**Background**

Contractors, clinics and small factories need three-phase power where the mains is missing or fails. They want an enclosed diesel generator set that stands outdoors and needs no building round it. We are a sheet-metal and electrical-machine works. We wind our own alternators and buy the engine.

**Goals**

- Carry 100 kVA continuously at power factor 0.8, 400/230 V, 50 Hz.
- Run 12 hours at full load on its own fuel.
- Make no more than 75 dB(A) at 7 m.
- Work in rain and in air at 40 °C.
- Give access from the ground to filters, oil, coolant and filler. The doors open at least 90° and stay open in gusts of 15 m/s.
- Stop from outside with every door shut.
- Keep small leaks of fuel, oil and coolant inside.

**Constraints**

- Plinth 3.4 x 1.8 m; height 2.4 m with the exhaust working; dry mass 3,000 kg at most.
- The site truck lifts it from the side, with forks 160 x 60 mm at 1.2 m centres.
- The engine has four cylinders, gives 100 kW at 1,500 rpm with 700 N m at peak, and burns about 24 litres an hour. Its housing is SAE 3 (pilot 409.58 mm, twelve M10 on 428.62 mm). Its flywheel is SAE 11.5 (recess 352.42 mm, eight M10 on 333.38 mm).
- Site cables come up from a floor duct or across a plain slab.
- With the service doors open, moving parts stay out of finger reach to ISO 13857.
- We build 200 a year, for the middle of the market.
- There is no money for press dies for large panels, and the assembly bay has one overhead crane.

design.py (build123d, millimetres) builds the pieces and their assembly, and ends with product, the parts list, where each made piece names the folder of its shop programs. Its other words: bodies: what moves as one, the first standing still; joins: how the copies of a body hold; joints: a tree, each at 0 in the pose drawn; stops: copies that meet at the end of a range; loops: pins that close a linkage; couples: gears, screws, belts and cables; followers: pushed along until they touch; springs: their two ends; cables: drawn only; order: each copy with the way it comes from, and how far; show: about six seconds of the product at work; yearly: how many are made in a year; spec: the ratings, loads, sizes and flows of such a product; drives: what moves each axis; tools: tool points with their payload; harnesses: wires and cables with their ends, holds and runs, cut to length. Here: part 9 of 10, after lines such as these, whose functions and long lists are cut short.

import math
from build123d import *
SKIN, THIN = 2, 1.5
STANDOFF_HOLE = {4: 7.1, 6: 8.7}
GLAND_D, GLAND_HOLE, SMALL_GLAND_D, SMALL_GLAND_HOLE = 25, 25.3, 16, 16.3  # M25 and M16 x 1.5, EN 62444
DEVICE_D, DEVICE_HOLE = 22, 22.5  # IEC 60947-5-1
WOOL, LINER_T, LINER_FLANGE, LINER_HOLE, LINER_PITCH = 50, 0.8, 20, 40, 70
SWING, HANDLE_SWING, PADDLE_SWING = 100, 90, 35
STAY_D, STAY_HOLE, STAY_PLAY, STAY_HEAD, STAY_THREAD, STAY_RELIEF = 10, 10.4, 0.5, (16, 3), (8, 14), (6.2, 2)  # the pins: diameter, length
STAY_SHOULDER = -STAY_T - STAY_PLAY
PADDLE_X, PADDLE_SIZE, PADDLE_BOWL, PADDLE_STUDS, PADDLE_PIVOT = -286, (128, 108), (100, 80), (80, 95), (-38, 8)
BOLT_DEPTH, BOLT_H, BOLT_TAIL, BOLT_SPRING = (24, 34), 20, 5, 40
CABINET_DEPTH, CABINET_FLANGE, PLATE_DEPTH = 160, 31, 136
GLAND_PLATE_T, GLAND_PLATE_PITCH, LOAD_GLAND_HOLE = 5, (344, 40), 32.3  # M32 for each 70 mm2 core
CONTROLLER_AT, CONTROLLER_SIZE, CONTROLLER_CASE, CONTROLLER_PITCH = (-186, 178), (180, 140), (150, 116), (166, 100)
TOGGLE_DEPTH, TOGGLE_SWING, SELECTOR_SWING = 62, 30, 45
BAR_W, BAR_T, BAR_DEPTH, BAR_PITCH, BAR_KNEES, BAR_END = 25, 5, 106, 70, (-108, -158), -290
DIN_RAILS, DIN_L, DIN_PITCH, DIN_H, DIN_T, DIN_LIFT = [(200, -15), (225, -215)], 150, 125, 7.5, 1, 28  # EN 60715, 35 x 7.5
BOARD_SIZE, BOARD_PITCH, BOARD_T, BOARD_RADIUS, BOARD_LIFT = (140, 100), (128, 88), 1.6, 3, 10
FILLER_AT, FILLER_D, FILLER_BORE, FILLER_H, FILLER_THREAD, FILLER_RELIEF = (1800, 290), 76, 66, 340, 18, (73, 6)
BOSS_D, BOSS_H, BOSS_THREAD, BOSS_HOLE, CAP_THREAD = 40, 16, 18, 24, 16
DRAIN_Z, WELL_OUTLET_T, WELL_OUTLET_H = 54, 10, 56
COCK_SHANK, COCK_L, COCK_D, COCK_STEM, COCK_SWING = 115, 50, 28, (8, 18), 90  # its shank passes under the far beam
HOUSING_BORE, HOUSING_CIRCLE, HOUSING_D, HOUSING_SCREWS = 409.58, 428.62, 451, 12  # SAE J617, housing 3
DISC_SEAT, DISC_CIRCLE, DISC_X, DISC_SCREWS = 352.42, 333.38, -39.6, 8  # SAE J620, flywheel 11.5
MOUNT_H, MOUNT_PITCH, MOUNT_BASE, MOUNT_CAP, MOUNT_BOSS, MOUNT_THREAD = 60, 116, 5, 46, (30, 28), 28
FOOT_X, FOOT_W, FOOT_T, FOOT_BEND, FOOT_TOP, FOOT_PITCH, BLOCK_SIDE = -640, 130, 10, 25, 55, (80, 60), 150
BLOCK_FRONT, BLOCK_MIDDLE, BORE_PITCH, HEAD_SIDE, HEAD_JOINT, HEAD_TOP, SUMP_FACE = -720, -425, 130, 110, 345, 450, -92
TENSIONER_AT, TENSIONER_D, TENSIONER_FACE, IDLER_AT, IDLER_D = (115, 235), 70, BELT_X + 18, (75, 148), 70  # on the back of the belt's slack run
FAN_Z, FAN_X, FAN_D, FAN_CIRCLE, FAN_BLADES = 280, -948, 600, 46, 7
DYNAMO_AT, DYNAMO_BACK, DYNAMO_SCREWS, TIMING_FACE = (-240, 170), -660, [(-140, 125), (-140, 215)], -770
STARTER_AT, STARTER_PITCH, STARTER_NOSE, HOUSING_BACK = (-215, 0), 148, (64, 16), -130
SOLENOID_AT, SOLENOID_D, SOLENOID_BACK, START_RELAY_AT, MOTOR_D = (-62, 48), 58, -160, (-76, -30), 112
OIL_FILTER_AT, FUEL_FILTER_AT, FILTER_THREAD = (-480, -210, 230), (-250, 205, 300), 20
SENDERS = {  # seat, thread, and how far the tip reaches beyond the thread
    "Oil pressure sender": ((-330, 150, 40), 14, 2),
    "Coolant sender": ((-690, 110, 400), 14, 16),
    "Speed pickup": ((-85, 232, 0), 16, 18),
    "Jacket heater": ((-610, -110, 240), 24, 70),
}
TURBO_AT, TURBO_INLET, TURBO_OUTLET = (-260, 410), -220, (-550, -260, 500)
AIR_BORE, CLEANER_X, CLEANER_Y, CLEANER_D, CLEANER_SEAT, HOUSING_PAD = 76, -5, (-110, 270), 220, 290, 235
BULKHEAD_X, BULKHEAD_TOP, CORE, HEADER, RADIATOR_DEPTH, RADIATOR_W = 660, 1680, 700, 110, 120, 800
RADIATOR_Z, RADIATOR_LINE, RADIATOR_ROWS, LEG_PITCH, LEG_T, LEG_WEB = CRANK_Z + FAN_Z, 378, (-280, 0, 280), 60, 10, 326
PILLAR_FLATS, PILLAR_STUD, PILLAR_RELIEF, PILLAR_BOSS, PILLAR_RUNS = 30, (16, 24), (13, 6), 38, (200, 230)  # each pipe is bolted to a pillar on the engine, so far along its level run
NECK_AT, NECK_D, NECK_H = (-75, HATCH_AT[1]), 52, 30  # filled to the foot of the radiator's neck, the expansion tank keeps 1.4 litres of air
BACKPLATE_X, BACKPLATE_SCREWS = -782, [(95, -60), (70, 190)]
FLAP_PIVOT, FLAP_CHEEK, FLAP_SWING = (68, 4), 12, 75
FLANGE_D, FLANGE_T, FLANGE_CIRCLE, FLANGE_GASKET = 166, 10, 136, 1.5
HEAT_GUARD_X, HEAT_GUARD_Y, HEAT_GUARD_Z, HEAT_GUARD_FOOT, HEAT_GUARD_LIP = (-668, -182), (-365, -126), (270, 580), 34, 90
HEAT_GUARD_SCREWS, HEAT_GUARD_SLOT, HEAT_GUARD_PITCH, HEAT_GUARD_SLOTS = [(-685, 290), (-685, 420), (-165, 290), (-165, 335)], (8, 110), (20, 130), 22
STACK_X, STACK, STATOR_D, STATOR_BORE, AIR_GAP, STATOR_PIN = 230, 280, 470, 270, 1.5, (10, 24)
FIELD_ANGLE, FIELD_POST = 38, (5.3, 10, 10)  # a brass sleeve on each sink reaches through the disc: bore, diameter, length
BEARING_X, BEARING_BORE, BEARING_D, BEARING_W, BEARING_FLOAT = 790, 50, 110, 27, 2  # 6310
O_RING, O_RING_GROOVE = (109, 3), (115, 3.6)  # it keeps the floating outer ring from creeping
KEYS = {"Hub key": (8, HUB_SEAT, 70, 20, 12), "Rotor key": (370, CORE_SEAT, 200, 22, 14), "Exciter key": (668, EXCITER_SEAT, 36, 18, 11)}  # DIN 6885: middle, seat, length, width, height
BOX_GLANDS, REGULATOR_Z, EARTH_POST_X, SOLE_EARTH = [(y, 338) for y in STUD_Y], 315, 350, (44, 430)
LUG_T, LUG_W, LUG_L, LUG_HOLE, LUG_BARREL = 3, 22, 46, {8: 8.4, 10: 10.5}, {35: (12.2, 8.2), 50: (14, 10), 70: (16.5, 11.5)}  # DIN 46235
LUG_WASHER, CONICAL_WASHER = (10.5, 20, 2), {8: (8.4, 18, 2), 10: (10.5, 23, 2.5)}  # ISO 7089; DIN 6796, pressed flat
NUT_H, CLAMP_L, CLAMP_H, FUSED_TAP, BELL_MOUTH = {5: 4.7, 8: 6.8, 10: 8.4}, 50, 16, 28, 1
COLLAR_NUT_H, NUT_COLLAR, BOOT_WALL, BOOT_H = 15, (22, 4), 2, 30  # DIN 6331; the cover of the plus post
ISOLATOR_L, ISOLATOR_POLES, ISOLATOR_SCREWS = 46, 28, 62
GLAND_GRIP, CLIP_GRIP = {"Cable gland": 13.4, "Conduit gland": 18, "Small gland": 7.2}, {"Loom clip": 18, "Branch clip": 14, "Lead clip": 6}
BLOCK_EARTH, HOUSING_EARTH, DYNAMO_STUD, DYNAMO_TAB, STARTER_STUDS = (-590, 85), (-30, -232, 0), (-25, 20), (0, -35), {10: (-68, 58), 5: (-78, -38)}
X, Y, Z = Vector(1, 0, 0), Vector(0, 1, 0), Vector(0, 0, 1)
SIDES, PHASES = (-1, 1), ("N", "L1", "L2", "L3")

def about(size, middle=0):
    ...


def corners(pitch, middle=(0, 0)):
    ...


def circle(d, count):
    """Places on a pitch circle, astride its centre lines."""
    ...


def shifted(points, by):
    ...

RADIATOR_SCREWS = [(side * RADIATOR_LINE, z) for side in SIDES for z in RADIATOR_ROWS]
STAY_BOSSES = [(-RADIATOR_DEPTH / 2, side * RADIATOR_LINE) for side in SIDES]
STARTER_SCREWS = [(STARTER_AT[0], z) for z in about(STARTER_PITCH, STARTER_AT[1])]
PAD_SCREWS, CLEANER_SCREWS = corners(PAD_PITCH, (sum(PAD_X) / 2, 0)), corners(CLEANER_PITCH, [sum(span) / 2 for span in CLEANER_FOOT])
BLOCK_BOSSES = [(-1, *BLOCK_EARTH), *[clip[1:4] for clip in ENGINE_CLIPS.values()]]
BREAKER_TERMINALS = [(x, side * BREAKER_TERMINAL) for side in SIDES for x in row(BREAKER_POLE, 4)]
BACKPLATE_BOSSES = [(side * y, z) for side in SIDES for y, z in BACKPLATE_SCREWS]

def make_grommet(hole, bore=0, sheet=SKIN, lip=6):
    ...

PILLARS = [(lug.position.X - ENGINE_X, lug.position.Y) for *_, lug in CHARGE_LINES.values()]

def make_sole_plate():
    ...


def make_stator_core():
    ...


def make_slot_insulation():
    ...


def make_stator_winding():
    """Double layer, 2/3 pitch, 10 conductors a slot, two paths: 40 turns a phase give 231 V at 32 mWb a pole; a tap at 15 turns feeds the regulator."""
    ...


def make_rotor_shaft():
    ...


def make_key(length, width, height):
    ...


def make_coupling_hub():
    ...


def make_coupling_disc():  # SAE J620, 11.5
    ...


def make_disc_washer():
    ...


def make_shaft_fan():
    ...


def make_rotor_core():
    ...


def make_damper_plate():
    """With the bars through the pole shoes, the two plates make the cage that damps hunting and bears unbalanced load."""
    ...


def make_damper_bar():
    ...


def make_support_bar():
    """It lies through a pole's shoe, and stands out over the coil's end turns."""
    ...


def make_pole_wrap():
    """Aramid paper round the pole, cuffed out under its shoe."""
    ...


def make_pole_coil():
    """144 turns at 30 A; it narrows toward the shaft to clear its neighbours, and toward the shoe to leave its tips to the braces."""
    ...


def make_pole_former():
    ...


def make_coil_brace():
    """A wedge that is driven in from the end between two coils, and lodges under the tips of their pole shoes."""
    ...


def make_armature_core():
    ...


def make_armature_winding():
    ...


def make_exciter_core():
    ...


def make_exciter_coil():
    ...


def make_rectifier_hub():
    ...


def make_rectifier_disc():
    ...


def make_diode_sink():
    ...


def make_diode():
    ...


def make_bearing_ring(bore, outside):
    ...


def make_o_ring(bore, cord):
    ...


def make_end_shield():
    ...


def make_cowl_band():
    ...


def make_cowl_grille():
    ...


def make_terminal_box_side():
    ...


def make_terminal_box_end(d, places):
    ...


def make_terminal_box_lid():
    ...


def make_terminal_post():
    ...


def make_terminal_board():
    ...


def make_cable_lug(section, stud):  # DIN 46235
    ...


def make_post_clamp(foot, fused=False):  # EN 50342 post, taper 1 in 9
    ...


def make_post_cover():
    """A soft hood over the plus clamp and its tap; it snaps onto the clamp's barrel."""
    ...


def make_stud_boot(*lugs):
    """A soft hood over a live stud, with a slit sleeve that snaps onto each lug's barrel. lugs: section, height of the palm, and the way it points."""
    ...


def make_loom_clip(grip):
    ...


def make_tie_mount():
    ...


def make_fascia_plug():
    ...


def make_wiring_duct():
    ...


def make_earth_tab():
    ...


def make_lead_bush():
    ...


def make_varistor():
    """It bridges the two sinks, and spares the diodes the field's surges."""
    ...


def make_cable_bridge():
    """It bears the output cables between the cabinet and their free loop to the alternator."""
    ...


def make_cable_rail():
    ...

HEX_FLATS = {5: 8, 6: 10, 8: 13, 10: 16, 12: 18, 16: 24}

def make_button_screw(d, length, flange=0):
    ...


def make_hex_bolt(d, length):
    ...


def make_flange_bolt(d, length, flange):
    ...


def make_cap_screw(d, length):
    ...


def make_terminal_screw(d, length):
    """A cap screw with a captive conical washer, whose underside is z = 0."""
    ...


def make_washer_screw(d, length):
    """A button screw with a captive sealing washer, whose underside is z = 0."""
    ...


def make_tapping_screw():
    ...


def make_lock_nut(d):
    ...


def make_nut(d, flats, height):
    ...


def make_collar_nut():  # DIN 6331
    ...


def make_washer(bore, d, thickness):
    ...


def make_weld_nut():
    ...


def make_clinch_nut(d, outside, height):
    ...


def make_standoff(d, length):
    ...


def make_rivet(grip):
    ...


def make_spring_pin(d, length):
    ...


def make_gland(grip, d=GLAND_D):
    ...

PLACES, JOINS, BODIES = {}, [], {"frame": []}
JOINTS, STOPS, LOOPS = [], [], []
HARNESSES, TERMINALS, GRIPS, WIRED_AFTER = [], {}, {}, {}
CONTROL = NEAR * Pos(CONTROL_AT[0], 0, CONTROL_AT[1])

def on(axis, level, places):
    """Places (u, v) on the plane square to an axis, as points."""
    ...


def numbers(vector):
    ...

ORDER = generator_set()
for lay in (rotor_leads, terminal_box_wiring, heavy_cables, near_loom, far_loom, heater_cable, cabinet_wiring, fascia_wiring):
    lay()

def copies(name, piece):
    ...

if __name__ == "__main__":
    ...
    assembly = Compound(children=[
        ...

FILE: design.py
        *copies("Sole plate", make_sole_plate()),  # Sole plate
        *copies("Stator core", make_stator_core()),  # Stator core
        *copies("Slot insulation", make_slot_insulation()),  # Slot insulation
        *copies("Stator winding", make_stator_winding()),  # Stator winding
        *copies("Stator pin", make_spring_pin(*STATOR_PIN)),  # Stator pin
        *copies("Rotor shaft", make_rotor_shaft()),  # Rotor shaft
        *copies("Hub key", make_key(*KEYS["Hub key"][2:])),  # Hub key
        *copies("Rotor key", make_key(*KEYS["Rotor key"][2:])),  # Rotor key
        *copies("Exciter key", make_key(*KEYS["Exciter key"][2:])),  # Exciter key
        *copies("Coupling hub", make_coupling_hub()),  # Coupling hub
        *copies("Coupling disc", make_coupling_disc()),  # Coupling disc
        *copies("Disc washer", make_disc_washer()),  # Disc washer
        *copies("Shaft fan", make_shaft_fan()),  # Shaft fan
        *copies("Rotor core", make_rotor_core()),  # Rotor core
        *copies("Damper plate", make_damper_plate()),  # Damper plate
        *copies("Damper bar", make_damper_bar()),  # Damper bar
        *copies("Pole former", make_pole_former()),  # Pole former
        *copies("Support bar", make_support_bar()),  # Support bar
        *copies("Pole wrap", make_pole_wrap()),  # Pole wrap
        *copies("Pole coil", make_pole_coil()),  # Pole coil
        *copies("Coil brace", make_coil_brace()),  # Coil brace
        *copies("Armature core", make_armature_core()),  # Armature core
        *copies("Armature winding", make_armature_winding()),  # Armature winding
        *copies("Exciter core", make_exciter_core()),  # Exciter core
        *copies("Exciter coil", make_exciter_coil()),  # Exciter coil
        *copies("Rectifier hub", make_rectifier_hub()),  # Rectifier hub
        *copies("Rectifier disc", make_rectifier_disc()),  # Rectifier disc
        *copies("Diode sink", make_diode_sink()),  # Diode sink
        *copies("Field post", make_washer(*FIELD_POST)),  # Field post
        *copies("Forward diode", make_diode()),  # Forward diode
        *copies("Reverse diode", make_diode()),  # Reverse diode
        *copies("Bearing inner ring", make_bearing_ring(BEARING_BORE, 69.2)),  # Bearing inner ring
        *copies("Bearing outer ring", make_bearing_ring(69.8, BEARING_D)),  # Bearing outer ring
        *copies("Bearing O-ring", make_o_ring(*O_RING)),  # Bearing O-ring
        *copies("End shield", make_end_shield()),  # End shield
        *copies("Cowl band", make_cowl_band()),  # Cowl band
        *copies("Cowl grille", make_cowl_grille()),  # Cowl grille
        *copies("Terminal box side", make_terminal_box_side()),  # Terminal box side
        *copies("Terminal box front", make_terminal_box_end(STANDOFF_HOLE[4], corners(BOARD_PITCH, (0, REGULATOR_Z)))),  # Terminal box front
        *copies("Terminal box back", make_terminal_box_end(GLAND_HOLE, BOX_GLANDS)),  # Terminal box back
        *copies("Terminal box lid", make_terminal_box_lid()),  # Terminal box lid
        *copies("Terminal post", make_terminal_post()),  # Terminal post
        *copies("Terminal board", make_terminal_board()),  # Terminal board
        *copies("Cable gland", make_gland(GLAND_GRIP["Cable gland"])),  # Cable gland
        *copies("Conduit gland", make_gland(GLAND_GRIP["Conduit gland"])),  # Conduit gland
        *copies("Small gland", make_gland(GLAND_GRIP["Small gland"], SMALL_GLAND_D)),  # Small gland
        *copies("Gland bung", make_grommet(GLAND_HOLE)),  # Gland bung
        *copies("Large bung", make_grommet(LOAD_GLAND_HOLE, sheet=GLAND_PLATE_T)),  # Large bung
        *copies("Plate bung", make_grommet(GLAND_HOLE, sheet=GLAND_PLATE_T, lip=3)),  # Plate bung
        *copies("Cable lug 70 M10", make_cable_lug(70, 10)),  # Cable lug 70 M10
        *copies("Cable lug 70 M8", make_cable_lug(70, 8)),  # Cable lug 70 M8
        *copies("Cable lug 50 M10", make_cable_lug(50, 10)),  # Cable lug 50 M10
        *copies("Cable lug 35 M10", make_cable_lug(35, 10)),  # Cable lug 35 M10
        *copies("Cable lug 35 M8", make_cable_lug(35, 8)),  # Cable lug 35 M8
        *copies("Plus clamp", make_post_clamp(19.5, fused=True)),  # Plus clamp
        *copies("Post cover", make_post_cover()),  # Post cover
        *copies("Starter boot", make_stud_boot((70, LUG_WASHER[2], X), (35, LUG_WASHER[2] + LUG_T, Y))),  # Starter boot
        *copies("Charging boot", make_stud_boot((35, 0, X))),  # Charging boot
        *copies("Minus clamp", make_post_clamp(17.9)),  # Minus clamp
        *copies("Loom clip", make_loom_clip(CLIP_GRIP["Loom clip"])),  # Loom clip
        *copies("Branch clip", make_loom_clip(CLIP_GRIP["Branch clip"])),  # Branch clip
        *copies("Lead clip", make_loom_clip(CLIP_GRIP["Lead clip"])),  # Lead clip
        *copies("Tie mount", make_tie_mount()),  # Tie mount
        *copies("Fascia plug", make_fascia_plug()),  # Fascia plug
        *copies("Wiring duct", make_wiring_duct()),  # Wiring duct
        *copies("Earth tab", make_earth_tab()),  # Earth tab
        *copies("Lead bush", make_lead_bush()),  # Lead bush
        *copies("Varistor", make_varistor()),  # Varistor
        *copies("Cable bridge", make_cable_bridge()),  # Cable bridge
        *copies("Cable rail", make_cable_rail()),  # Cable rail
        *copies("Gland nut", make_nut(GLAND_D, 32, 6)),  # Gland nut
        *copies("Small gland nut", make_nut(SMALL_GLAND_D, 22, 5)),  # Small gland nut
        *copies("Panel bolt M10x25", make_button_screw(10, 25, flange=22)),  # Panel bolt M10x25
        *copies("Button screw M4x8", make_button_screw(4, 8)),  # Button screw M4x8

        *copies("Button screw M5x8", make_button_screw(5, 8)),  # Button screw M5x8
        *copies("Button screw M5x10", make_button_screw(5, 10)),  # Button screw M5x10
        *copies("Button screw M5x12", make_button_screw(5, 12)),  # Button screw M5x12
        *copies("Button screw M5x16", make_button_screw(5, 16)),  # Button screw M5x16
        *copies("Button screw M5x20", make_button_screw(5, 20)),  # Button screw M5x20
        *copies("Button screw M5x25", make_button_screw(5, 25)),  # Button screw M5x25
        *copies("Button screw M6x12", make_button_screw(6, 12)),  # Button screw M6x12
        *copies("Button screw M6x16", make_button_screw(6, 16)),  # Button screw M6x16
        *copies("Button screw M8x16", make_button_screw(8, 16)),  # Button screw M8x16
        *copies("Washer screw M5x10", make_washer_screw(5, 10)),  # Washer screw M5x10
        *copies("Hex bolt M8x20", make_hex_bolt(8, 20)),  # Hex bolt M8x20
        *copies("Flange bolt M8x25", make_flange_bolt(8, 25, 18)),  # Flange bolt M8x25
        *copies("Hex bolt M10x25", make_hex_bolt(10, 25)),  # Hex bolt M10x25
        *copies("Hex bolt M10x35", make_hex_bolt(10, 35)),  # Hex bolt M10x35
        *copies("Hex bolt M10x70", make_hex_bolt(10, 70)),  # Hex bolt M10x70
        *copies("Exhaust bolt M10x25", make_hex_bolt(10, 25)),  # Exhaust bolt M10x25
        *copies("Exhaust bolt M10x35", make_hex_bolt(10, 35)),  # Exhaust bolt M10x35
        *copies("Hex bolt M12x30", make_hex_bolt(12, 30)),  # Hex bolt M12x30
        *copies("Hex bolt M16x35", make_hex_bolt(16, 35)),  # Hex bolt M16x35
        *copies("Brass bolt M10x35", make_hex_bolt(10, 35)),  # Brass bolt M10x35
        *copies("Brass bolt M10x55", make_hex_bolt(10, 55)),  # Brass bolt M10x55
        *copies("Cap screw M8x25", make_cap_screw(8, 25)),  # Cap screw M8x25
        *copies("Cap screw M10x25", make_cap_screw(10, 25)),  # Cap screw M10x25
        *copies("Cap screw M10x35", make_cap_screw(10, 35)),  # Cap screw M10x35
        *copies("Terminal screw M8x20", make_terminal_screw(8, 20)),  # Terminal screw M8x20
        *copies("Terminal screw M10x20", make_terminal_screw(10, 20)),  # Terminal screw M10x20
        *copies("Tapping screw", make_tapping_screw()),  # Tapping screw
        *copies("Lock nut M5", make_lock_nut(5)),  # Lock nut M5
        *copies("Lock nut M6", make_lock_nut(6)),  # Lock nut M6
        *copies("Lock nut M8", make_lock_nut(8)),  # Lock nut M8
        *copies("Lock nut M10", make_lock_nut(10)),  # Lock nut M10
        *copies("Metal lock nut M10", make_nut(10, HEX_FLATS[10], 10)),  # Metal lock nut M10
        *copies("Exhaust nut M10", make_nut(10, HEX_FLATS[10], 10)),  # Exhaust nut M10
        *copies("Weld nut M10", make_weld_nut()),  # Weld nut M10
        *copies("Brass nut M10", make_nut(10, HEX_FLATS[10], 8.4)),  # Brass nut M10
        *copies("Collar nut M10", make_collar_nut()),  # Collar nut M10
        *copies("Brass washer M10", make_washer(*LUG_WASHER)),  # Brass washer M10
        *copies("Conical washer M10", make_washer(*CONICAL_WASHER[10])),  # Conical washer M10
        *copies("Clinch nut M5", make_clinch_nut(5, 8.7, 2)),  # Clinch nut M5
        *copies("Clinch nut M6", make_clinch_nut(6, 11, 4)),  # Clinch nut M6
        *copies("Board standoff", make_standoff(4, SKIN + BOARD_LIFT)),  # Board standoff
        *copies("Rail standoff", make_standoff(4, SKIN + DIN_LIFT)),  # Rail standoff
        *copies("Plate standoff", make_standoff(6, CABINET_DEPTH - PLATE_DEPTH - SKIN)),  # Plate standoff
        *copies("Liner rivet", make_rivet(THIN + LINER_T)),  # Liner rivet
        *copies("Louvre rivet", make_rivet(SKIN + THIN)),  # Louvre rivet
    ])

# ======== The product
S235, DC01, DX51D, STAINLESS, FIBRE = "mild steel S235", "steel DC01", "galvanised steel DX51D", "stainless steel 304", "ceramic fibre board"
S355, CORE_STEEL, WINDING = "structural steel S355", "electrical steel M400-50A", "copper winding"
HOT_STEEL = "stainless steel 310"
BLACK, MATT, BRIGHT, ZINC, RUBBER = "#28282a paint", "#121213 paint", "stainless steel", "zinc steel", "black rubber"
ENGINE_PAINT, ALTERNATOR_PAINT, HEAT_PAINT = "#4d535e paint", "#8aa3a6 paint", "#a9abad paint"
PITCH = {4: 0.7, 5: 0.8, 6: 1, 8: 1.25, 12: 1.75, 16: 2, FILLER_D: 2}  # all others are 1.5

DIESEL = "turbocharged diesel engine, 4 cylinders, 4.5 litres, 100 kW at 1500 rpm, SAE 3 housing, 11.5 flywheel"
DYNAMO = "charging alternator 14 V 65 A"
STARTER = "starter motor 12 V 3.2 kW with solenoid, and start relay 100 A with a 3 A coil"
TENSIONER = "automatic belt tensioner with sprung arm and 70 mm idler"
COOLING_PACK = "brazed aluminium radiator, core 700 x 700 x 90, 60 kW, with air-to-air charge cooler, 14 kW"
MOUNT = "anti-vibration mount M16, 350 kg, rubber bonded to a steel cap and base"
HINGE = "stainless surface hinge 72 x 72, 180 degrees"
LOCK = "recessed stainless lock handle for a 16 mm rod, with push-button catch and key"
LATCH = "stainless paddle slam latch 128 x 108 with key"
STOP_SWITCH = "emergency stop switch 22 mm, latching, 2 NC, 240 V 6 A"
SELECTOR = "selector switch 22 mm with legend plate, detented, 240 V 6 A"
CONTROLLER = "generator set controller with display, 12 V 5 W"
BREAKER = "moulded-case circuit breaker, 4 poles, 160 A, 400 V, 25 kA, with voltage taps and 12 V shunt trip"
ISOLATOR = "battery isolator switch 12 V 250 A, 1000 A for 10 s"
RAIN_CAP = "counterweighted exhaust rain cap with clip for 101.6 pipe"
COCK = "ball drain cock DN 10 for diesel, long shank M18 x 1.5 with seal, 12 mm beaded tail, wing handle"


def made(material, finish=BLACK, **more):
    return {"material": material, "finish": finish, **more}


def bought(name, finish, material, grams, **more):
    return {"bought": name, "finish": finish, "material": material, "grams": grams, **more}


def standard(name, finish=ZINC):
    return {"bought": name, "finish": finish}


def threads(d, way, level, length, places=((0, 0),), male=False, pitch=None):
    return [{"male": male, "d": d, "pitch": pitch or PITCH.get(d, 1.5), "from": numbers(p), "to": numbers(p + way * length)} for p in on(way, level, places)]


SLAB = made("foam", "black foam")
TANK_THREAD = threads(BOSS_THREAD, -Z, 0, 12, male=True)
RADIATOR_THREADS = threads(8, -X, 0, 20, RADIATOR_SCREWS) + threads(10, Z, -CORE / 2 - HEADER, 24, corners((LEG_PITCH, 2 * RADIATOR_LINE), (-RADIATOR_DEPTH / 2, 0)))
RADIATOR_THREADS += threads(NECK_D, -Z, CORE / 2 + HEADER + NECK_H, FILLER_THREAD, [NECK_AT], male=True)
RADIATOR_THREADS += threads(10, -Z, CORE / 2 + HEADER, 24, STAY_BOSSES)
ENGINE_THREADS = [
    *threads(PILLAR_STUD[0], -Z, HEAD_TOP, PILLAR_STUD[1] + 4, PILLARS),
    *threads(10, -X, 0, 24, circle(HOUSING_CIRCLE, HOUSING_SCREWS)),
    *threads(10, X, HOUSING_BACK, 20, STARTER_SCREWS),
    *threads(10, X, TIMING_FACE, 20, DYNAMO_SCREWS),
    *threads(10, X, TIMING_FACE, 26, [TENSIONER_AT]),
    *threads(8, X, BACKPLATE_X, 20, BACKPLATE_BOSSES),
    *threads(8, Y, HEAT_GUARD_Y[1], 22, HEAT_GUARD_SCREWS),
    *threads(10, -Z, HOUSING_PAD, 22, PAD_SCREWS),
    *[t for side in SIDES for t in threads(12, -Y * side, side * BLOCK_SIDE, 25, corners(FOOT_PITCH, (FOOT_X, 0)))],
    *[t for x, y, z in (OIL_FILTER_AT, FUEL_FILTER_AT) for t in threads(FILTER_THREAD, -Z, z, 15, [(x, y)], male=True)],
    *[t for (x, y, z), d, _ in SENDERS.values() for t in threads(d, -Y * math.copysign(1, y), y, 15, [(x, z)], pitch=1.5)],
    *[t for side, x, z in BLOCK_BOSSES for t in threads(8, -Y * side, side * BLOCK_SIDE, 22, [(x, z)])],
    *threads(10, Y, HOUSING_EARTH[1], 24, [HOUSING_EARTH[::2]]),
]

PIECES = {
    "Base rail": made(S235),
    "Far base rail": made(S235),
    "Top rail": made(S235),
    "Far top rail": made(S235),
    "Base end rail": made(S235),
    "Top end rail": made(S235),
    "Corner bracket": made(S235),
    "Short nut plate": made(S235),
    "Long nut plate": made(S235),
    "Cross nut strip": made(S235),
    "Fork nut strip": made(S235),
    "Corner filler": made(S235),
    "Cross member": made(S235),
    "Fork tunnel": made(S235),
    "End floor": made(S235),
    "Entry floor": made(S235),
    "Entry collar": made(S235),
    "Entry plug": made("foam", "black foam"),
    "Middle floor": made(S235),
    "Floor bung": bought("blind grommet for a 25 hole in 2 mm sheet", RUBBER, "rubber NBR", 6),
    "Drain stub": made(S235),
    "Rail closure": made(S235),
    "Beam closure": made(S235),
    "Beam": made(S235),
    "Far beam": made(S235),
    "Beam post": made(S235),
    "Loom shelf": made(S235),
    "Splitter bearer": made(S235),
    "Splitter strip": made(S235),
    "Splitter tab": made(S235),
    "Silencer bearer": made(S235),
    "Roof bow": made(S235),
    "Sill angle": made(DC01),
    "Stay bracket": made(S235),
    "Radiator panel": made(DC01),
    "Control panel": made(DC01),
    "Intake panel": made(DC01),
    "End panel": made(DC01),
    "End stile": made(DC01),
    "Outlet panel": made(DC01),
    "Side louvre blade": made(DC01, MATT),
    "End louvre blade": made(DC01, MATT),
    "Intake blade": made(DC01, MATT),
    "Outlet blade": made(DC01, MATT),
    "Intake mesh": bought("welded rodent mesh 2 mm, panel 640 x 780", "zinc steel", S235, 830),
    "Outlet mesh": bought("welded rodent mesh 2 mm, panel 1200 x 1150", "zinc steel", S235, 2200),
    "Side baffle": made(DC01, MATT),
    "End baffle": made(DC01, MATT),
    "Side baffle wool": SLAB,
    "End baffle wool": SLAB,
    "Liner rail": made(DC01),
    "Short liner rail": made(DC01),
    "Panel wool": SLAB,
    "Panel liner": made(DX51D, ZINC),
    "Exhaust roof wool": made(FIBRE, f"white {FIBRE}"),
    "Exhaust roof liner": made(DX51D, ZINC),
    "Hatch roof wool": SLAB,
    "Hatch roof liner": made(DX51D, ZINC),
    "End wool": SLAB,
    "End liner": made(DX51D, ZINC),
    "Strip wool": SLAB,
    "Strip liner": made(DX51D, ZINC),
    "Stop strip wool": SLAB,
    "Stop strip liner": made(DX51D, ZINC),
    "Roof sheet": made(DC01),
    "Exhaust roof sheet": made(DC01),
    "Hatch roof sheet": made(DC01),
    "Hatch cover": made(DC01),
    "Hatch gasket": made("foam", "black foam"),
    "Roof sealant": bought("neutral-cure silicone joint sealant, 110 ml", RUBBER, "silicone", 120),
    "Splitter": made(DX51D, ZINC),
    "Splitter wool": SLAB,
    "Wide door": made(DC01),
    "Narrow door": made(DC01),
    "Door stile": made(DC01),
    "Wide door wool": SLAB,
    "Wide door liner": made(DX51D, ZINC),
    "Narrow door wool": SLAB,
    "Narrow door liner": made(DX51D, ZINC),
    "Astragal": made(DC01),
    "Astragal seal": bought("self-adhesive EPDM bulb seal 12 x 11, 1.3 m", RUBBER, "rubber EPDM", 90),
    "Door seal": bought("self-adhesive EPDM bulb seal 12 x 11, 5.5 m", RUBBER, "rubber EPDM", 380),
    "Control door seal": bought("self-adhesive EPDM bulb seal 12 x 13, 2.8 m", RUBBER, "rubber EPDM", 220),
    "Hinge frame leaf": bought(HINGE, BRIGHT, STAINLESS, 140),
    "Hinge door leaf": bought(HINGE, BRIGHT, STAINLESS, 120),
    "Hinge plate": made(S235),
    "Hinge strip": made(S235),
    "Door stay": made(STAINLESS, BRIGHT),
    "Long door stay": made(STAINLESS, BRIGHT),
    "Stay pin": made(STAINLESS, BRIGHT, threads=threads(STAY_THREAD[0], -Z, STAY_SHOULDER, STAY_THREAD[1], male=True)),
    "Stay track": made(S235),
    "Long stay track": made(S235),
    "Stay pad": bought("polyamide friction washer 10.4 x 24 x 3", "black plastic", "PA6", 1),
    "Sprung pad": bought("polyamide friction washer 8.2 x 24 x 2", "black plastic", "PA6", 1),
    "Stay spring": bought("disc spring 23 x 8.2 x 0.7, 1.5 high, 450 N at half its travel", BRIGHT, "stainless spring steel 301", 2, flexible=True),
    "Lock dish": bought(LOCK, "chrome", STAINLESS, 900),
    "Lock handle": bought(LOCK, "chrome", STAINLESS, 600),
    "Keys": bought("two cut keys on a split ring", BRIGHT, "nickel silver", 16),
    "Lock rod": made(STAINLESS, BRIGHT),
    "Lock frame": made(S235),
    "Rod bush": bought("flanged polymer bush 16 x 18 x 12", "black plastic", "acetal (POM)", 2),
    "Rod pin": bought("spring pin ISO 8752 5 x 24", BRIGHT, "stainless spring steel 301", 2.3),
    "Lock cam": made(STAINLESS, BRIGHT),
    "Lock keeper": made(STAINLESS, BRIGHT),
    "Upper lock keeper": made(STAINLESS, BRIGHT),
    "Control door": made(DC01),
    "Control door rail": made(DC01),
    "Check strap": made(S235),
    "Check bush": made(STAINLESS, BRIGHT),
    "Window pane": made("PC", "clear"),
    "Window gasket": made("foam", "black foam"),
    "Window retainer": made(DC01),
    "Latch housing": bought(LATCH, BRIGHT, STAINLESS, 330, threads=threads(5, Y, 0, 12, corners(PADDLE_STUDS), male=True)),
    "Latch paddle": bought(LATCH, BRIGHT, STAINLESS, 130),
    "Latch bolt": bought(LATCH, BRIGHT, STAINLESS, 90),
    "Latch spring": bought(LATCH, BRIGHT, "stainless spring steel 301", 2),
    "Stop surround": made("ASA", "#b5182b plastic"),
    "Stop plate": made("acrylic", "white plastic"),
    "Stop switch": bought(STOP_SWITCH, "white plastic", "PA6-GF30 V0", 50, threads=threads(DEVICE_D, -Z, 0, 16, male=True)),
    "Stop button": bought(STOP_SWITCH, "#b9a9ab plastic", "PA6-GF30 V0", 8),
    "Ring nut": bought("ring nut M22 x 1.5", "black plastic", "PA6-GF30", 2, threads=threads(DEVICE_D, Z, 0, 5)),
    "Cabinet": made(DC01),
    "Cabinet cap": made(DC01),
    "Cabinet floor": made(DC01),
    "Gland box": made(DC01),
    "Gland plate": made("aluminium 5052-H32", "aluminium"),
    "Seal frame": made(S235),
    "Fascia": made(DC01, "#48494b paint"),
    "Terminal cover": made(DC01, "#48494b paint"),
    "Meter plate": made(DC01, "#a2a4a8 paint"),
    "Voltmeter": bought("moving-iron voltmeter 72 x 72, 0 to 500 V", "#e4e4dc plastic", "PC V0", 160),
    "Hour meter": bought("hour and frequency meter 72 x 72, 230 V 2 W", "#5c4a50 plastic", "PC V0", 150),
    "Power meter": bought("three-phase power meter 96 x 96, 400 V, 5 A inputs, 3 W", "#6d4650 plastic", "PC V0", 330),
    "Controller": bought(CONTROLLER, "#c2c4c4 plastic", "PC-ABS V0", 520, threads=threads(4, -Y, 0, 7, corners(CONTROLLER_PITCH))),
    "Controller face": bought(CONTROLLER, "#343f42 plastic", "PC V0", 40),
    "Selector": bought(SELECTOR, "white plastic", "PA6-GF30 V0", 40, threads=threads(DEVICE_D, -Z, 0, 16, male=True)),
    "Selector knob": bought(SELECTOR, "black plastic", "PA6-GF30 V0", 8),
    "Mounting plate": made(DX51D, ZINC),
    "Main breaker": bought(BREAKER, "#d4d4d0 plastic", "BMC", 2400, threads=threads(8, Y, BAR_DEPTH + BAR_T, 18, BREAKER_TERMINALS)),
    "Breaker toggle": bought(BREAKER, "black plastic", "PA6-GF30 V0", 20),
    "Inner output bar": made("copper ETP", "tinned copper"),
    "Outer output bar": made("copper ETP", "tinned copper"),
    "Bar insulator": bought("stand-off insulator 25 mm, M6, 1000 V", "#9c2a20 plastic", "BMC", 28, threads=threads(6, Z, 0, 11) + threads(6, -Z, 25, 11)),
    "Current transformer": bought("current transformer 200/5 A, 5 VA", "black plastic", "PC V0", 250, threads=threads(4, -Y, PLATE_DEPTH, 8, [(-15, 0), (15, 0)])),
    "DIN rail": bought("DIN rail EN 60715 35 x 7.5, 150 long", ZINC, DC01, 55),
    "Miniature breaker": bought("miniature circuit breaker, one pole, C6, 230/400 V 6 kA", "#e6e6e2 plastic", "PA6 V0", 110),
    "Terminal strip": bought("rail terminal strip, 8 ways of 4 mm2, 800 V 32 A; ways 1-2, 4-5 and the earth ways 6-8 bridged", "grey plastic", "PA6 V0", 150),
    "Battery charger": bought("battery charger 230 V to 12 V 5 A, 70 W", "aluminium", "aluminium 6063-T6", 650),
    "Relay board": made("FR4", "green plastic"),
    "Regulator board": made("FR4", "green plastic"),
    "Tank trough": made(S235, MATT),
    "Tank end": made(S235, MATT),
    "Tank sump": made(S235, MATT),
    "Sump end": made(S235, MATT),
    "Sump outlet": made(S235, MATT),
    "Tank baffle": made(S235, "steel"),
    "Tank lid": made(S235, MATT),
    "Tank lug": made(S235, MATT),
    "Tank boss": made(S235, MATT),
    "Filler neck": made(S235, MATT),
    "Filler cap": bought("fuel filler cap M76 x 2", "#d8b21c plastic", "PA6-GF30", 90, threads=threads(FILLER_D, -Z, 0, CAP_THREAD)),
    "Drain plug": bought("screw plug DIN 7604 M18 x 1.5 with seal", "brass", "brass CW617N", 60, threads=TANK_THREAD),
    "Dip tube": bought("fuel standpipe M18 x 1.5, 10 mm tail", "brass", "brass CW617N", 130, threads=TANK_THREAD),
    "Level sender": bought("fuel level sender M18 x 1.5, 260 long, 12 V", BRIGHT, STAINLESS, 220, threads=TANK_THREAD),
    "Tank breather": bought("tank breather M18 x 1.5 with gauze", ZINC, DC01, 70, threads=TANK_THREAD),
    "Tank elbow": bought("adjustable elbow M18 x 1.5 with seal and 12 mm hose tail", "brass", "brass CW617N", 80, threads=TANK_THREAD),
    "Drain cock": bought(COCK, BRIGHT, STAINLESS, 380, threads=threads(BOSS_THREAD, Y, -COCK_L / 2 - COCK_SHANK - WELL_OUTLET_T, WELL_OUTLET_T, male=True)),
    "Cock handle": bought(COCK, "#c0281e paint", "aluminium A380", 20),
    "Battery tray": made(S235),
    "Battery": bought("lead-acid starter battery 12 V 100 Ah 830 A, L5", "#3b3d40 plastic", "PP", 23500),
    "Battery strap": made(S235, ZINC),
    "Battery pad": bought("self-adhesive closed-cell foam strip 30 x 10, 0.32 m", "black foam", "foam", 14),
    "Isolator bracket": made(S235),
    "Isolator": bought(ISOLATOR, "black plastic", "PA6-GF30 V0", 190, threads=threads(5, -Z, -12, 9, [(x, 0) for x in about(ISOLATOR_SCREWS)]) + threads(10, Z, -ISOLATOR_L, 24, [(x, 0) for x in about(ISOLATOR_POLES)])),
    "Isolator key": bought(ISOLATOR, "red plastic", "PA6-GF30", 10),
    "Engine": bought(DIESEL, ENGINE_PAINT, "cast iron", 335000, threads=ENGINE_THREADS),
    "Crankshaft": bought(DIESEL, "steel", "alloy steel 42CrMo4", 88000, threads=threads(10, -X, DISC_X, 22, circle(DISC_CIRCLE, DISC_SCREWS))),
    "Rocker cover": bought(DIESEL, "aluminium", "aluminium A380", 4000),
    "Sump": bought(DIESEL, ENGINE_PAINT, DC01, 9000),
    "Turbocharger": bought(DIESEL, "#7d5f52 paint", "ductile iron", 24000, threads=threads(10, -Z, TURBO_OUTLET[2], 16, shifted(circle(FLANGE_CIRCLE, 4), TURBO_OUTLET))),
    "Injection pump": bought(DIESEL, "aluminium", "aluminium A380", 11000),
    "Fan drive": bought(DIESEL, "steel", "cast iron", 5000, threads=threads(8, X, FAN_X, 20, circle(FAN_CIRCLE, 4))),
    "Fan": bought("pusher fan 600 mm, 7 blades", "#e2dfd2 plastic", "PA6-GF30", 1800),
    "Fan belt": bought("ribbed belt 8PK", RUBBER, "rubber EPDM", 190),
    "Belt tensioner": bought(TENSIONER, "aluminium", "aluminium A380", 800),
    "Idler": bought(TENSIONER, "blackened steel", DC01, 300),
    "Charging alternator": bought(DYNAMO, "aluminium", "aluminium A380", 4400, threads=threads(8, X, -660, 18, shifted([DYNAMO_STUD], DYNAMO_AT), male=True)),
    "Charging pulley": bought(DYNAMO, "steel", "steel C45", 1200),
    "Starter": bought(STARTER, "black paint", S235, 8200, threads=threads(10, -X, SOLENOID_BACK, 20, [STARTER_STUDS[10]], male=True)),
    "Start relay": bought(STARTER, ZINC, S235, 300, threads=threads(5, -X, SOLENOID_BACK, 10, [STARTER_STUDS[5]], male=True)),
    "Oil filter": bought("spin-on oil filter M20 x 1.5", "white paint", DC01, 700, threads=threads(FILTER_THREAD, -Z, 0, 18)),
    "Fuel filter": bought("spin-on fuel filter with water separator M20 x 1.5", "white paint", DC01, 600, threads=threads(FILTER_THREAD, -Z, 0, 18)),
    "Oil pressure sender": bought("oil pressure sender M14 x 1.5, 10 bar, 12 V", "brass", "brass CW617N", 90, threads=threads(14, -Z, 0, 12, male=True)),
    "Coolant sender": bought("coolant temperature sender M14 x 1.5, 12 V", "brass", "brass CW617N", 70, threads=threads(14, -Z, 0, 12, male=True)),
    "Speed pickup": bought("magnetic speed pickup M16 x 1.5", BRIGHT, STAINLESS, 90, threads=threads(16, -Z, 0, 12, male=True, pitch=1.5)),
    "Jacket heater": bought("screw-in jacket heater M24 x 1.5, 230 V 600 W with thermostat and thermal fuse", "brass", "brass CW617N", 250, threads=threads(24, -Z, 0, 12, male=True)),
    "Engine foot": made(S355),
    "Foot gusset": made(S355),
    "Mount base": bought(MOUNT, ZINC, S235, 400),
    "Mount rubber": bought(MOUNT, RUBBER, "rubber NR", 140),
    "Mount cap": bought(MOUNT, ZINC, S235, 560, threads=threads(16, -Z, MOUNT_H, MOUNT_THREAD)),
    "Cleaner bracket": made(S235),
    "Cleaner shelf": made(S235),
    "Air cleaner": bought("dry air cleaner 8 m3/min with blockage indicator", "black plastic", "PP-GF30", 3600, threads=threads(8, Z, CLEANER_SEAT, 18, CLEANER_SCREWS)),
    "Air hose": bought("air intake elbow hose, 76 bore", RUBBER, "rubber EPDM", 550, flexible=True),
    "Top hose": bought("coolant elbow hose, 45 bore, legs 305 and 215, 3.4 bar", RUBBER, "rubber EPDM", 430, flexible=True),
    "Bottom hose": bought("coolant elbow hose, 45 bore, legs 305 and 205, 3.4 bar", RUBBER, "rubber EPDM", 420, flexible=True),
    "Feed hose": bought("fuel hose 10 x 17, 0.9 m", RUBBER, "rubber NBR", 170, flexible=True),
    "Spill hose": bought("fuel hose 10 x 17, 0.83 m", RUBBER, "rubber NBR", 160, flexible=True),
    "Vent hose": bought("coolant hose 10 x 17, 0.4 m", RUBBER, "rubber EPDM", 75, flexible=True),
    "Fill hose": bought("coolant elbow hose 19 x 26, legs 66 and 820, 3.4 bar", RUBBER, "rubber EPDM", 260, flexible=True),
    "Oil drain hose": bought("oil hose 12 x 19, 0.84 m", RUBBER, "rubber NBR", 180, flexible=True),
    "Fuel drain hose": bought("fuel hose 12 x 19, 0.2 m", RUBBER, "rubber NBR", 45, flexible=True),
    "Breather hose": bought("fuel hose 12 x 19, 0.85 m", RUBBER, "rubber NBR", 180, flexible=True),
    "Hot charge pipe": made("aluminium 6063-T6", "aluminium"),
    "Cold charge pipe": made("aluminium 6063-T6", "aluminium"),
    "Bead ring": made("aluminium 6063-T6", "aluminium"),
    "Charge coupler": bought("charge-air coupling hose 50 x 60, 90 long, 4 plies, 200 C", "#b5482a plastic", "silicone", 100, flexible=True),
    "Charge elbow": bought("charge-air elbow hose 50 x 60, 90 degrees, legs 135, 4 plies, 200 C", "#b5482a plastic", "silicone", 260, flexible=True),
    "Pipe pillar": made(S235, ZINC, threads=threads(PILLAR_STUD[0], -Z, 0, PILLAR_STUD[1], male=True)),
    "Pipe lug": made("aluminium 5052-H32", "aluminium"),
    "Coolant drain hose": bought("coolant hose 12 x 19, 0.72 m", RUBBER, "rubber EPDM", 150, flexible=True),
    "Air clip": bought("worm-drive hose clip DIN 3017 70-90", BRIGHT, STAINLESS, 30, flexible=True),
    "Coolant clip": bought("worm-drive hose clip DIN 3017 40-60", BRIGHT, STAINLESS, 22, flexible=True),
    "Charge clip": bought("spring-loaded T-bolt hose clip 57-65, band 19", BRIGHT, STAINLESS, 70, flexible=True),
    "Small clip": bought("spring band hose clip DIN 3021 17", ZINC, "spring steel", 5, flexible=True),
    "Drain clip": bought("spring band hose clip DIN 3021 19", ZINC, "spring steel", 6, flexible=True),
    "Fill clip": bought("spring band hose clip DIN 3021 26", ZINC, "spring steel", 9, flexible=True),
    "Radiator": bought(COOLING_PACK, "aluminium", "aluminium 3003-H14", 42000, threads=RADIATOR_THREADS),
    "Charge cooler": bought(COOLING_PACK, "aluminium", "aluminium 3003-H14", 11000),
    "Radiator cap": bought("coolant filler cap M52 x 1.5 with seal", "black plastic", "PA6-GF30", 50, threads=threads(NECK_D, -Z, 0, CAP_THREAD)),
    "Radiator leg": made(S235),
    "Radiator stay": made(S235),
    "Bulkhead": made(DC01, MATT),
    "Bulkhead side strip": bought("self-adhesive closed-cell foam strip 10 x 5, 1.21 m", "black foam", "foam", 9),
    "Bulkhead top strip": bought("self-adhesive closed-cell foam strip 10 x 6, 1.21 m", "black foam", "foam", 11),
    "Fan shroud": made(DC01, MATT),
    "Fan guard": made(DC01, ZINC),
    "Belt guard": made(DC01, ZINC),
    "Far belt guard": made(DC01, ZINC),
    "Belt backplate": made(DC01, ZINC),
    "Far belt backplate": made(DC01, ZINC),
    "Expansion tank": bought("steel expansion tank 3 litres with 1 bar cap and level switch", "black paint", DC01, 2400),
    "Exhaust pipe": made(STAINLESS, BRIGHT),
    "Exhaust flange": made(S235, HEAT_PAINT),
    "Exhaust gasket": bought("graphite exhaust gasket, 89 bore, 4 holes", "dark grey plastic", "graphite", 40),
    "Exhaust bellows": made("stainless steel 316", BRIGHT),
    "Bellows ring": made(STAINLESS, BRIGHT),
    "Pipe lagging": bought("foil-faced ceramic-fibre exhaust wrap with lacing wire", "aluminium", FIBRE, 600),
    "Bellows jacket": bought("ceramic-fibre jacket for bellows and flanges, with lacing wire", "aluminium", FIBRE, 450),
    "Heat guard": made(STAINLESS, BRIGHT),
    "Silencer shell": made(S235, HEAT_PAINT),
    "Silencer end": made(S235, HEAT_PAINT),
    "Silencer drain end": made(S235, HEAT_PAINT),
    "First baffle plate": made(S235, "steel"),
    "Second baffle plate": made(S235, "steel"),
    "Choke tube": made(STAINLESS, BRIGHT),
    "Inlet pipe": made(S235, HEAT_PAINT),
    "Tail pipe": made(STAINLESS, BRIGHT),
    "Silencer strap": made(S235, HEAT_PAINT),
    "Slide bush": bought("flanged spacer bush 10.5 x 18 x 5.5, flange 32", BRIGHT, STAINLESS, 21),
    "Silencer lagging": bought("foil-faced ceramic-fibre silencer wrap with lacing wire", "aluminium", FIBRE, 2800),
    "Weather collar": made(DC01),
    "Storm collar": bought("storm collar with worm-drive clip for 101.6 pipe", BRIGHT, STAINLESS, 130),
    "Rain cap clamp": bought(RAIN_CAP, BRIGHT, STAINLESS, 220),
    "Rain flap": bought(RAIN_CAP, "black paint", DC01, 240),
    "Adaptor": made("cast iron", ALTERNATOR_PAINT),
    "Adaptor screen": made(DC01, ZINC),
    "Barrel": made(S235, ALTERNATOR_PAINT),
    "Barrel ring": made(S235, ALTERNATOR_PAINT),
    "Saddle": made(S235, ALTERNATOR_PAINT),
    "Sole plate": made(S235, ALTERNATOR_PAINT),
    "Stator core": made(CORE_STEEL, "steel"),
    "Slot insulation": bought("class H slot insulation, cut to size: 48 liners, separators and wedges, 2 end laminations", "#e6dcb4 plastic", "aramid paper", 600, flexible=True),
    "Stator winding": made(WINDING, "copper"),
    "Stator pin": bought("spring pin ISO 8752 10 x 24", "blackened steel", "spring steel", 9),
    "Rotor shaft": made("steel C45", "steel"),
    "Hub key": bought("parallel key DIN 6885 A 20 x 12 x 70", "steel", "steel C45", 124),
    "Rotor key": bought("parallel key DIN 6885 A 22 x 14 x 200", "steel", "steel C45", 472),
    "Exciter key": bought("parallel key DIN 6885 A 18 x 11 x 36", "steel", "steel C45", 50),
    "Coupling hub": made("steel C45", "blackened steel"),
    "Coupling disc": made("spring steel", "blackened steel"),
    "Disc washer": made(S235, ZINC),
    "Shaft fan": made("aluminium A356", "aluminium"),
    "Rotor core": made(CORE_STEEL, "steel"),
    "Damper plate": made("copper ETP", "copper"),
    "Damper bar": made("copper ETP", "copper"),
    "Pole former": made("G10 laminate", "#b9b46a plastic"),
    "Support bar": made(S235, "steel"),
    "Pole wrap": made("insulation winding", "#e6dcb4 plastic", flexible=True),
    "Pole coil": made(WINDING, "copper"),
    "Coil brace": made("aluminium 6061-T6", "#9c3a2a paint"),
    "Armature core": made(CORE_STEEL, "steel"),
    "Armature winding": made(WINDING, "copper"),
    "Exciter core": made(CORE_STEEL, "steel"),
    "Exciter coil": made(WINDING, "copper"),
    "Rectifier hub": made("steel C45", "blackened steel"),
    "Rectifier disc": made("G10 laminate", "#b9b46a plastic"),
    "Diode sink": made("aluminium 6061-T6", "aluminium"),
    "Field post": bought("spacer sleeve 5.3 x 10 x 10, tinned brass", ZINC, "brass C360", 5),
    "Forward diode": bought("stud diode 40 A 1200 V, M6, cathode on the stud", "copper", "copper", 17, threads=threads(6, -Z, 0, 10, male=True)),
    "Reverse diode": bought("stud diode 40 A 1200 V, M6, anode on the stud", "copper", "copper", 17, threads=threads(6, -Z, 0, 10, male=True)),
    "Bearing inner ring": standard("BEARING 6310", "steel"),
    "Bearing outer ring": standard("BEARING 6310", "steel"),
    "Bearing O-ring": standard("ORING 109x3", RUBBER),
    "End shield": made("cast iron", ALTERNATOR_PAINT),
    "Cowl band": made(DC01, ALTERNATOR_PAINT),
    "Cowl grille": made(DC01, ALTERNATOR_PAINT),
    "Terminal box side": made(DC01, ALTERNATOR_PAINT),
    "Terminal box front": made(DC01, ALTERNATOR_PAINT),
    "Terminal box back": made(DC01, ALTERNATOR_PAINT),
    "Terminal box lid": made(DC01, ALTERNATOR_PAINT),
    "Terminal post": made(S235, ALTERNATOR_PAINT),
    "Terminal board": made("G10 laminate", "#b9b46a plastic"),
    "Cable gland": bought("cable gland M25 x 1.5, 11 to 17", "black plastic", "PA6 V0", 22, threads=threads(GLAND_D, -Z, 0, 10, male=True)),
    "Conduit gland": bought("gland M25 x 1.5 for corrugated conduit 13", "black plastic", "PA6 V0", 20, threads=threads(GLAND_D, -Z, 0, 10, male=True)),
    "Small gland": bought("cable gland M16 x 1.5, 4.5 to 10", "black plastic", "PA6 V0", 9, threads=threads(SMALL_GLAND_D, -Z, 0, 10, male=True, pitch=1.5)),
    "Gland bung": bought("blind grommet M25", RUBBER, "rubber EPDM", 6),
    "Large bung": bought("blind grommet M32 for 5 mm plate", RUBBER, "rubber EPDM", 11),
    "Plate bung": bought("blind grommet M25 for 5 mm plate", RUBBER, "rubber EPDM", 7),
    "Cable lug 70 M10": bought("tinned compression cable lug DIN 46235, 70 mm2, M10", ZINC, "copper", 50),
    "Cable lug 70 M8": bought("tinned compression cable lug DIN 46235, 70 mm2, M8", ZINC, "copper", 50),
    "Cable lug 50 M10": bought("tinned compression cable lug DIN 46235, 50 mm2, M10", ZINC, "copper", 38),
    "Cable lug 35 M10": bought("tinned compression cable lug DIN 46235, 35 mm2, M10", ZINC, "copper", 32),
    "Cable lug 35 M8": bought("tinned compression cable lug DIN 46235, 35 mm2, M8", ZINC, "copper", 32),
    "Plus clamp": bought("battery post clamp, plus, for 70 mm2, with a tap M5 fused at 15 A", "brass", "brass CW617N", 150, threads=threads(5, Z, CLAMP_H, 10, [(0, FUSED_TAP)], male=True)),
    "Post cover": bought("insulating cover for a battery clamp, red", "#c0281e plastic", "TPE", 30),
    "Starter boot": bought("insulating boot for an M10 stud with two lugs, red", "#c0281e plastic", "silicone", 20),
    "Charging boot": bought("insulating boot for an M8 stud with one lug, red", "#c0281e plastic", "silicone", 12),
    "Minus clamp": bought("battery post clamp, minus, for 70 mm2", "brass", "brass CW617N", 105),
    "Loom clip": bought("rubber-lined P-clip DIN 3016, 18 mm, M8", ZINC, DC01, 14),
    "Branch clip": bought("rubber-lined P-clip DIN 3016, 14 mm, M8", ZINC, DC01, 12),
    "Lead clip": bought("rubber-lined P-clip DIN 3016, 6 mm, M8", ZINC, DC01, 9),
    "Tie mount": bought("self-adhesive cable tie mount 28 x 28", "white plastic", "PA6", 2),
    "Fascia plug": bought("Mini-Fit plug housing, 2 x 5 pins, 600 V 9 A, on a self-adhesive foot", "white plastic", "PA6 V0", 7),
    "Wiring duct": bought("self-adhesive slotted wiring duct 25 x 25 with cover, 140 long", "grey plastic", "PVC", 25),
    "Earth tab": bought("stud-welded earth tab 6.3", "copper", S235, 3),
    "Lead bush": bought("insulating bush for a 63 hole", "black plastic", "PA6-GF30 V0", 14),
    "Varistor": bought("surge varistor with strap lugs, 20 mm disc, 275 V", "blue plastic", "copper", 14),
    "Cable bridge": made(S235),
    "Cable rail": made(DC01, MATT),
    "Gland nut": bought("gland lock nut M25 x 1.5", "black plastic", "PA6 V0", 4, threads=threads(GLAND_D, Z, 0, 6)),
    "Small gland nut": bought("gland lock nut M16 x 1.5", "black plastic", "PA6 V0", 2, threads=threads(SMALL_GLAND_D, Z, 0, 5, pitch=1.5)),
    "Panel bolt M10x25": bought("flanged button head screw ISO 7380-2 M10 x 25, A2", BRIGHT, STAINLESS, 25, threads=threads(10, -Z, 0, 25, male=True)),
    "Button screw M4x8": standard("ISO7380 M4x8", BRIGHT),
    "Button screw M5x8": standard("ISO7380 M5x8", BRIGHT),
    "Button screw M5x10": standard("ISO7380 M5x10", BRIGHT),
    "Button screw M5x12": standard("ISO7380 M5x12", BRIGHT),
    "Button screw M5x16": standard("ISO7380 M5x16", BRIGHT),
    "Button screw M5x20": standard("ISO7380 M5x20", BRIGHT),
    "Button screw M5x25": standard("ISO7380 M5x25", BRIGHT),
    "Button screw M6x12": standard("ISO7380 M6x12", BRIGHT),
    "Button screw M6x16": standard("ISO7380 M6x16", BRIGHT),
    "Button screw M8x16": standard("ISO7380 M8x16", BRIGHT),
    "Washer screw M5x10": bought("button head screw M5 x 10 with captive bonded sealing washer 14, A2", BRIGHT, STAINLESS, 3.6, threads=threads(5, -Z, 0, 8, male=True)),
    "Hex bolt M8x20": standard("ISO4017 M8x20"),
    "Flange bolt M8x25": bought("hexagon flange bolt EN 1665 M8 x 25", ZINC, "bolt steel 23MnB4", 17, threads=threads(8, -Z, 0, 25, male=True)),
    "Hex bolt M10x25": standard("ISO4017 M10x25"),
    "Hex bolt M10x35": standard("ISO4017 M10x35"),
    "Hex bolt M10x70": standard("ISO4017 M10x70"),
    "Exhaust bolt M10x25": bought("heat-resisting hexagon bolt M10 x 25, 1.4980, unplated", BRIGHT, HOT_STEEL, 26, threads=threads(10, -Z, 0, 25, male=True)),
    "Exhaust bolt M10x35": bought("heat-resisting hexagon bolt M10 x 35, 1.4980, unplated", BRIGHT, HOT_STEEL, 31, threads=threads(10, -Z, 0, 35, male=True)),
    "Hex bolt M12x30": standard("ISO4017 M12x30"),
    "Hex bolt M16x35": standard("ISO4017 M16x35"),
    "Brass bolt M10x35": standard("ISO4017 M10x35", "brass"),
    "Brass bolt M10x55": standard("ISO4017 M10x55", "brass"),
    "Cap screw M8x25": standard("ISO4762 M8x25", "blackened steel"),
    "Cap screw M10x25": standard("ISO4762 M10x25", "blackened steel"),
    "Cap screw M10x35": standard("ISO4762 M10x35"),
    "Terminal screw M8x20": bought("terminal screw M8 x 20 with captive conical washer, DIN 6900-5", ZINC, "bolt steel 23MnB4", 16, threads=threads(8, -Z, 0, 18, male=True)),
    "Terminal screw M10x20": bought("terminal screw M10 x 20 with captive conical washer, DIN 6900-5", ZINC, "bolt steel 23MnB4", 29, threads=threads(10, -Z, 0, 17.5, male=True)),
    "Tapping screw": standard("TAPPING 4.2x13"),
    "Lock nut M5": standard("ISO7040 M5"),
    "Lock nut M6": standard("ISO7040 M6"),
    "Lock nut M8": standard("ISO7040 M8"),
    "Lock nut M10": standard("ISO7040 M10"),
    "Metal lock nut M10": bought("all-metal lock nut ISO 7042 M10", ZINC, "bolt steel 23MnB4", 11, threads=threads(10, Z, 0, 10)),
    "Exhaust nut M10": bought("heat-resisting all-metal lock nut M10, 1.4980, unplated", BRIGHT, HOT_STEEL, 11, threads=threads(10, Z, 0, 10)),
    "Weld nut M10": bought("flanged weld nut DIN 977 M10", BLACK, S235, 19, threads=threads(10, Z, 0, 12.5)),
    "Brass nut M10": standard("ISO4032 M10", "brass"),
    "Collar nut M10": bought("collar nut DIN 6331 M10, brass", "brass", "brass CW617N", 24, threads=threads(10, Z, 0, COLLAR_NUT_H)),
    "Brass washer M10": standard("ISO7089 M10", "brass"),
    "Conical washer M10": bought("conical spring washer DIN 6796 for M10", ZINC, "spring steel", 6.5),
    "Clinch nut M5": standard("CLINCH M5"),
    "Clinch nut M6": standard("CLINCH M6"),

    "Board standoff": standard("STANDOFF M4x12"),
    "Rail standoff": standard("STANDOFF M4x30"),
    "Plate standoff": standard("STANDOFF M6x22"),
    "Liner rivet": standard("RIVET 4x2.3"),
    "Louvre rivet": standard("RIVET 4x3.5", "blackened steel"),
}

SPRING_SEAT = [numbers((CONTROL * Pos(PADDLE_X + BOLT_TAIL + x, sum(BOLT_DEPTH) / 2, 0)).position) for x in (0, BOLT_SPRING)]

product = {
    "name": "Enclosed diesel generator set, 110 kVA",
    "yearly": 200,
    "pieces": {name: piece if "bought" in piece else {"folder": name.lower().replace(" ", "_"), **piece} for name, piece in PIECES.items()},
    "bodies": BODIES,
    # press: the cores, the hubs and the bearing are shrunk in place; glue: the windings are held by their baked varnish
    # Screws in tapped holes are set with thread locker, but for the terminals and the exhaust; no join says so
    "joins": JOINS,
    "joints": JOINTS,
    "stops": STOPS,
    "loops": LOOPS,
    "couples": [
        {"follows": "fan", "drive": "crankshaft", "between": ["Fan drive-1", "Crankshaft-1"], "belt": "Fan belt-1"},
        {"follows": "charging pulley", "drive": "crankshaft", "between": ["Charging pulley-1", "Crankshaft-1"], "belt": "Fan belt-1"},
        {"follows": "idler", "drive": "crankshaft", "between": ["Idler-1", "Crankshaft-1"], "belt": "Fan belt-1", "crossed": True},
    ],
    "followers": [{"joint": "latch bolt", "between": ["Latch bolt-1", "Latch paddle-1"], "toward": -1}],
    "springs": [{"copy": "Latch spring-1", "from": ["latch bolt", SPRING_SEAT[0]], "to": ["control door", SPRING_SEAT[1]]}],
    # 100 kW at 1500 rpm, and a tenth more for an hour
    "drives": [{"joint": "crankshaft", "by": ["Engine-1", "Crankshaft-1"], "rated": 637, "peak": 700, "speed": 9000, "brake": False}],
    "tools": [],
    # Supplies
    #   400/230 V, 159 A: stator winding > terminal board > 4 x 70 mm2 > main breaker > current transformers > output bars
    #   12 V, 600 A for the seconds of a start, 65 A to charge: battery > starter > flywheel housing > isolator > battery; charging alternator > starter stud
    #   12 V, 7 A: the plus clamp's 15 A tap > the relay board's fuses > controller, and by the stop switch > crank and run relays > start relay's coil (3 A), fuel solenoid (2 A)
    #   12 V, 50 A to pull in and 10 A to hold: starter stud > start relay on the starter > its solenoid
    #   230 V, 3 A from the site: terminal strip > F4 > battery charger; terminal strip > F5 > jacket heater
    #   400 V sensing: the breaker's upper terminals > three sleeved wires > F1 to F3 > meters and controller
    #   Excitation, hot at full load: 88 V tap of one phase > regulator board, 55 V 2.9 A > exciter coils; armature winding > six diodes, 60 V 30 A > pole coils
    # Earth: star point > barrel; sole plate and cabinet > the studs on the beams. The doors carry nothing electric
    # The installer brings the load cables, the site supply and the remote start (J3) through the floor's or the far wall's collar, with the end panel off, and up to behind the terminal cover
    # Both fans turn with the crankshaft
    # The doors lock by key and need no interlock: fans, belt, coupling, mains terminals and the exhaust lie behind screwed guards or lagging
    "cables": [],
    "harnesses": HARNESSES,
    "order": ORDER,
    "show": [
        {"move": {"near handle": HANDLE_SWING, "paddle": PADDLE_SWING}, "seconds": 0.6},
        {"move": {"near narrow door": SWING, "control door": SWING}, "seconds": 1.2},
        {"move": {"near wide door": SWING}, "seconds": 1},
        {"move": {"isolator key": 90, "control switch": SELECTOR_SWING}, "seconds": 0.4},
        {"move": {"crankshaft": 360, "rain flap": FLAP_SWING}, "seconds": 0.8},
        {"move": {"crankshaft": 1800, "breaker toggle": TOGGLE_SWING}, "seconds": 2.5, "steady": True},
    ],
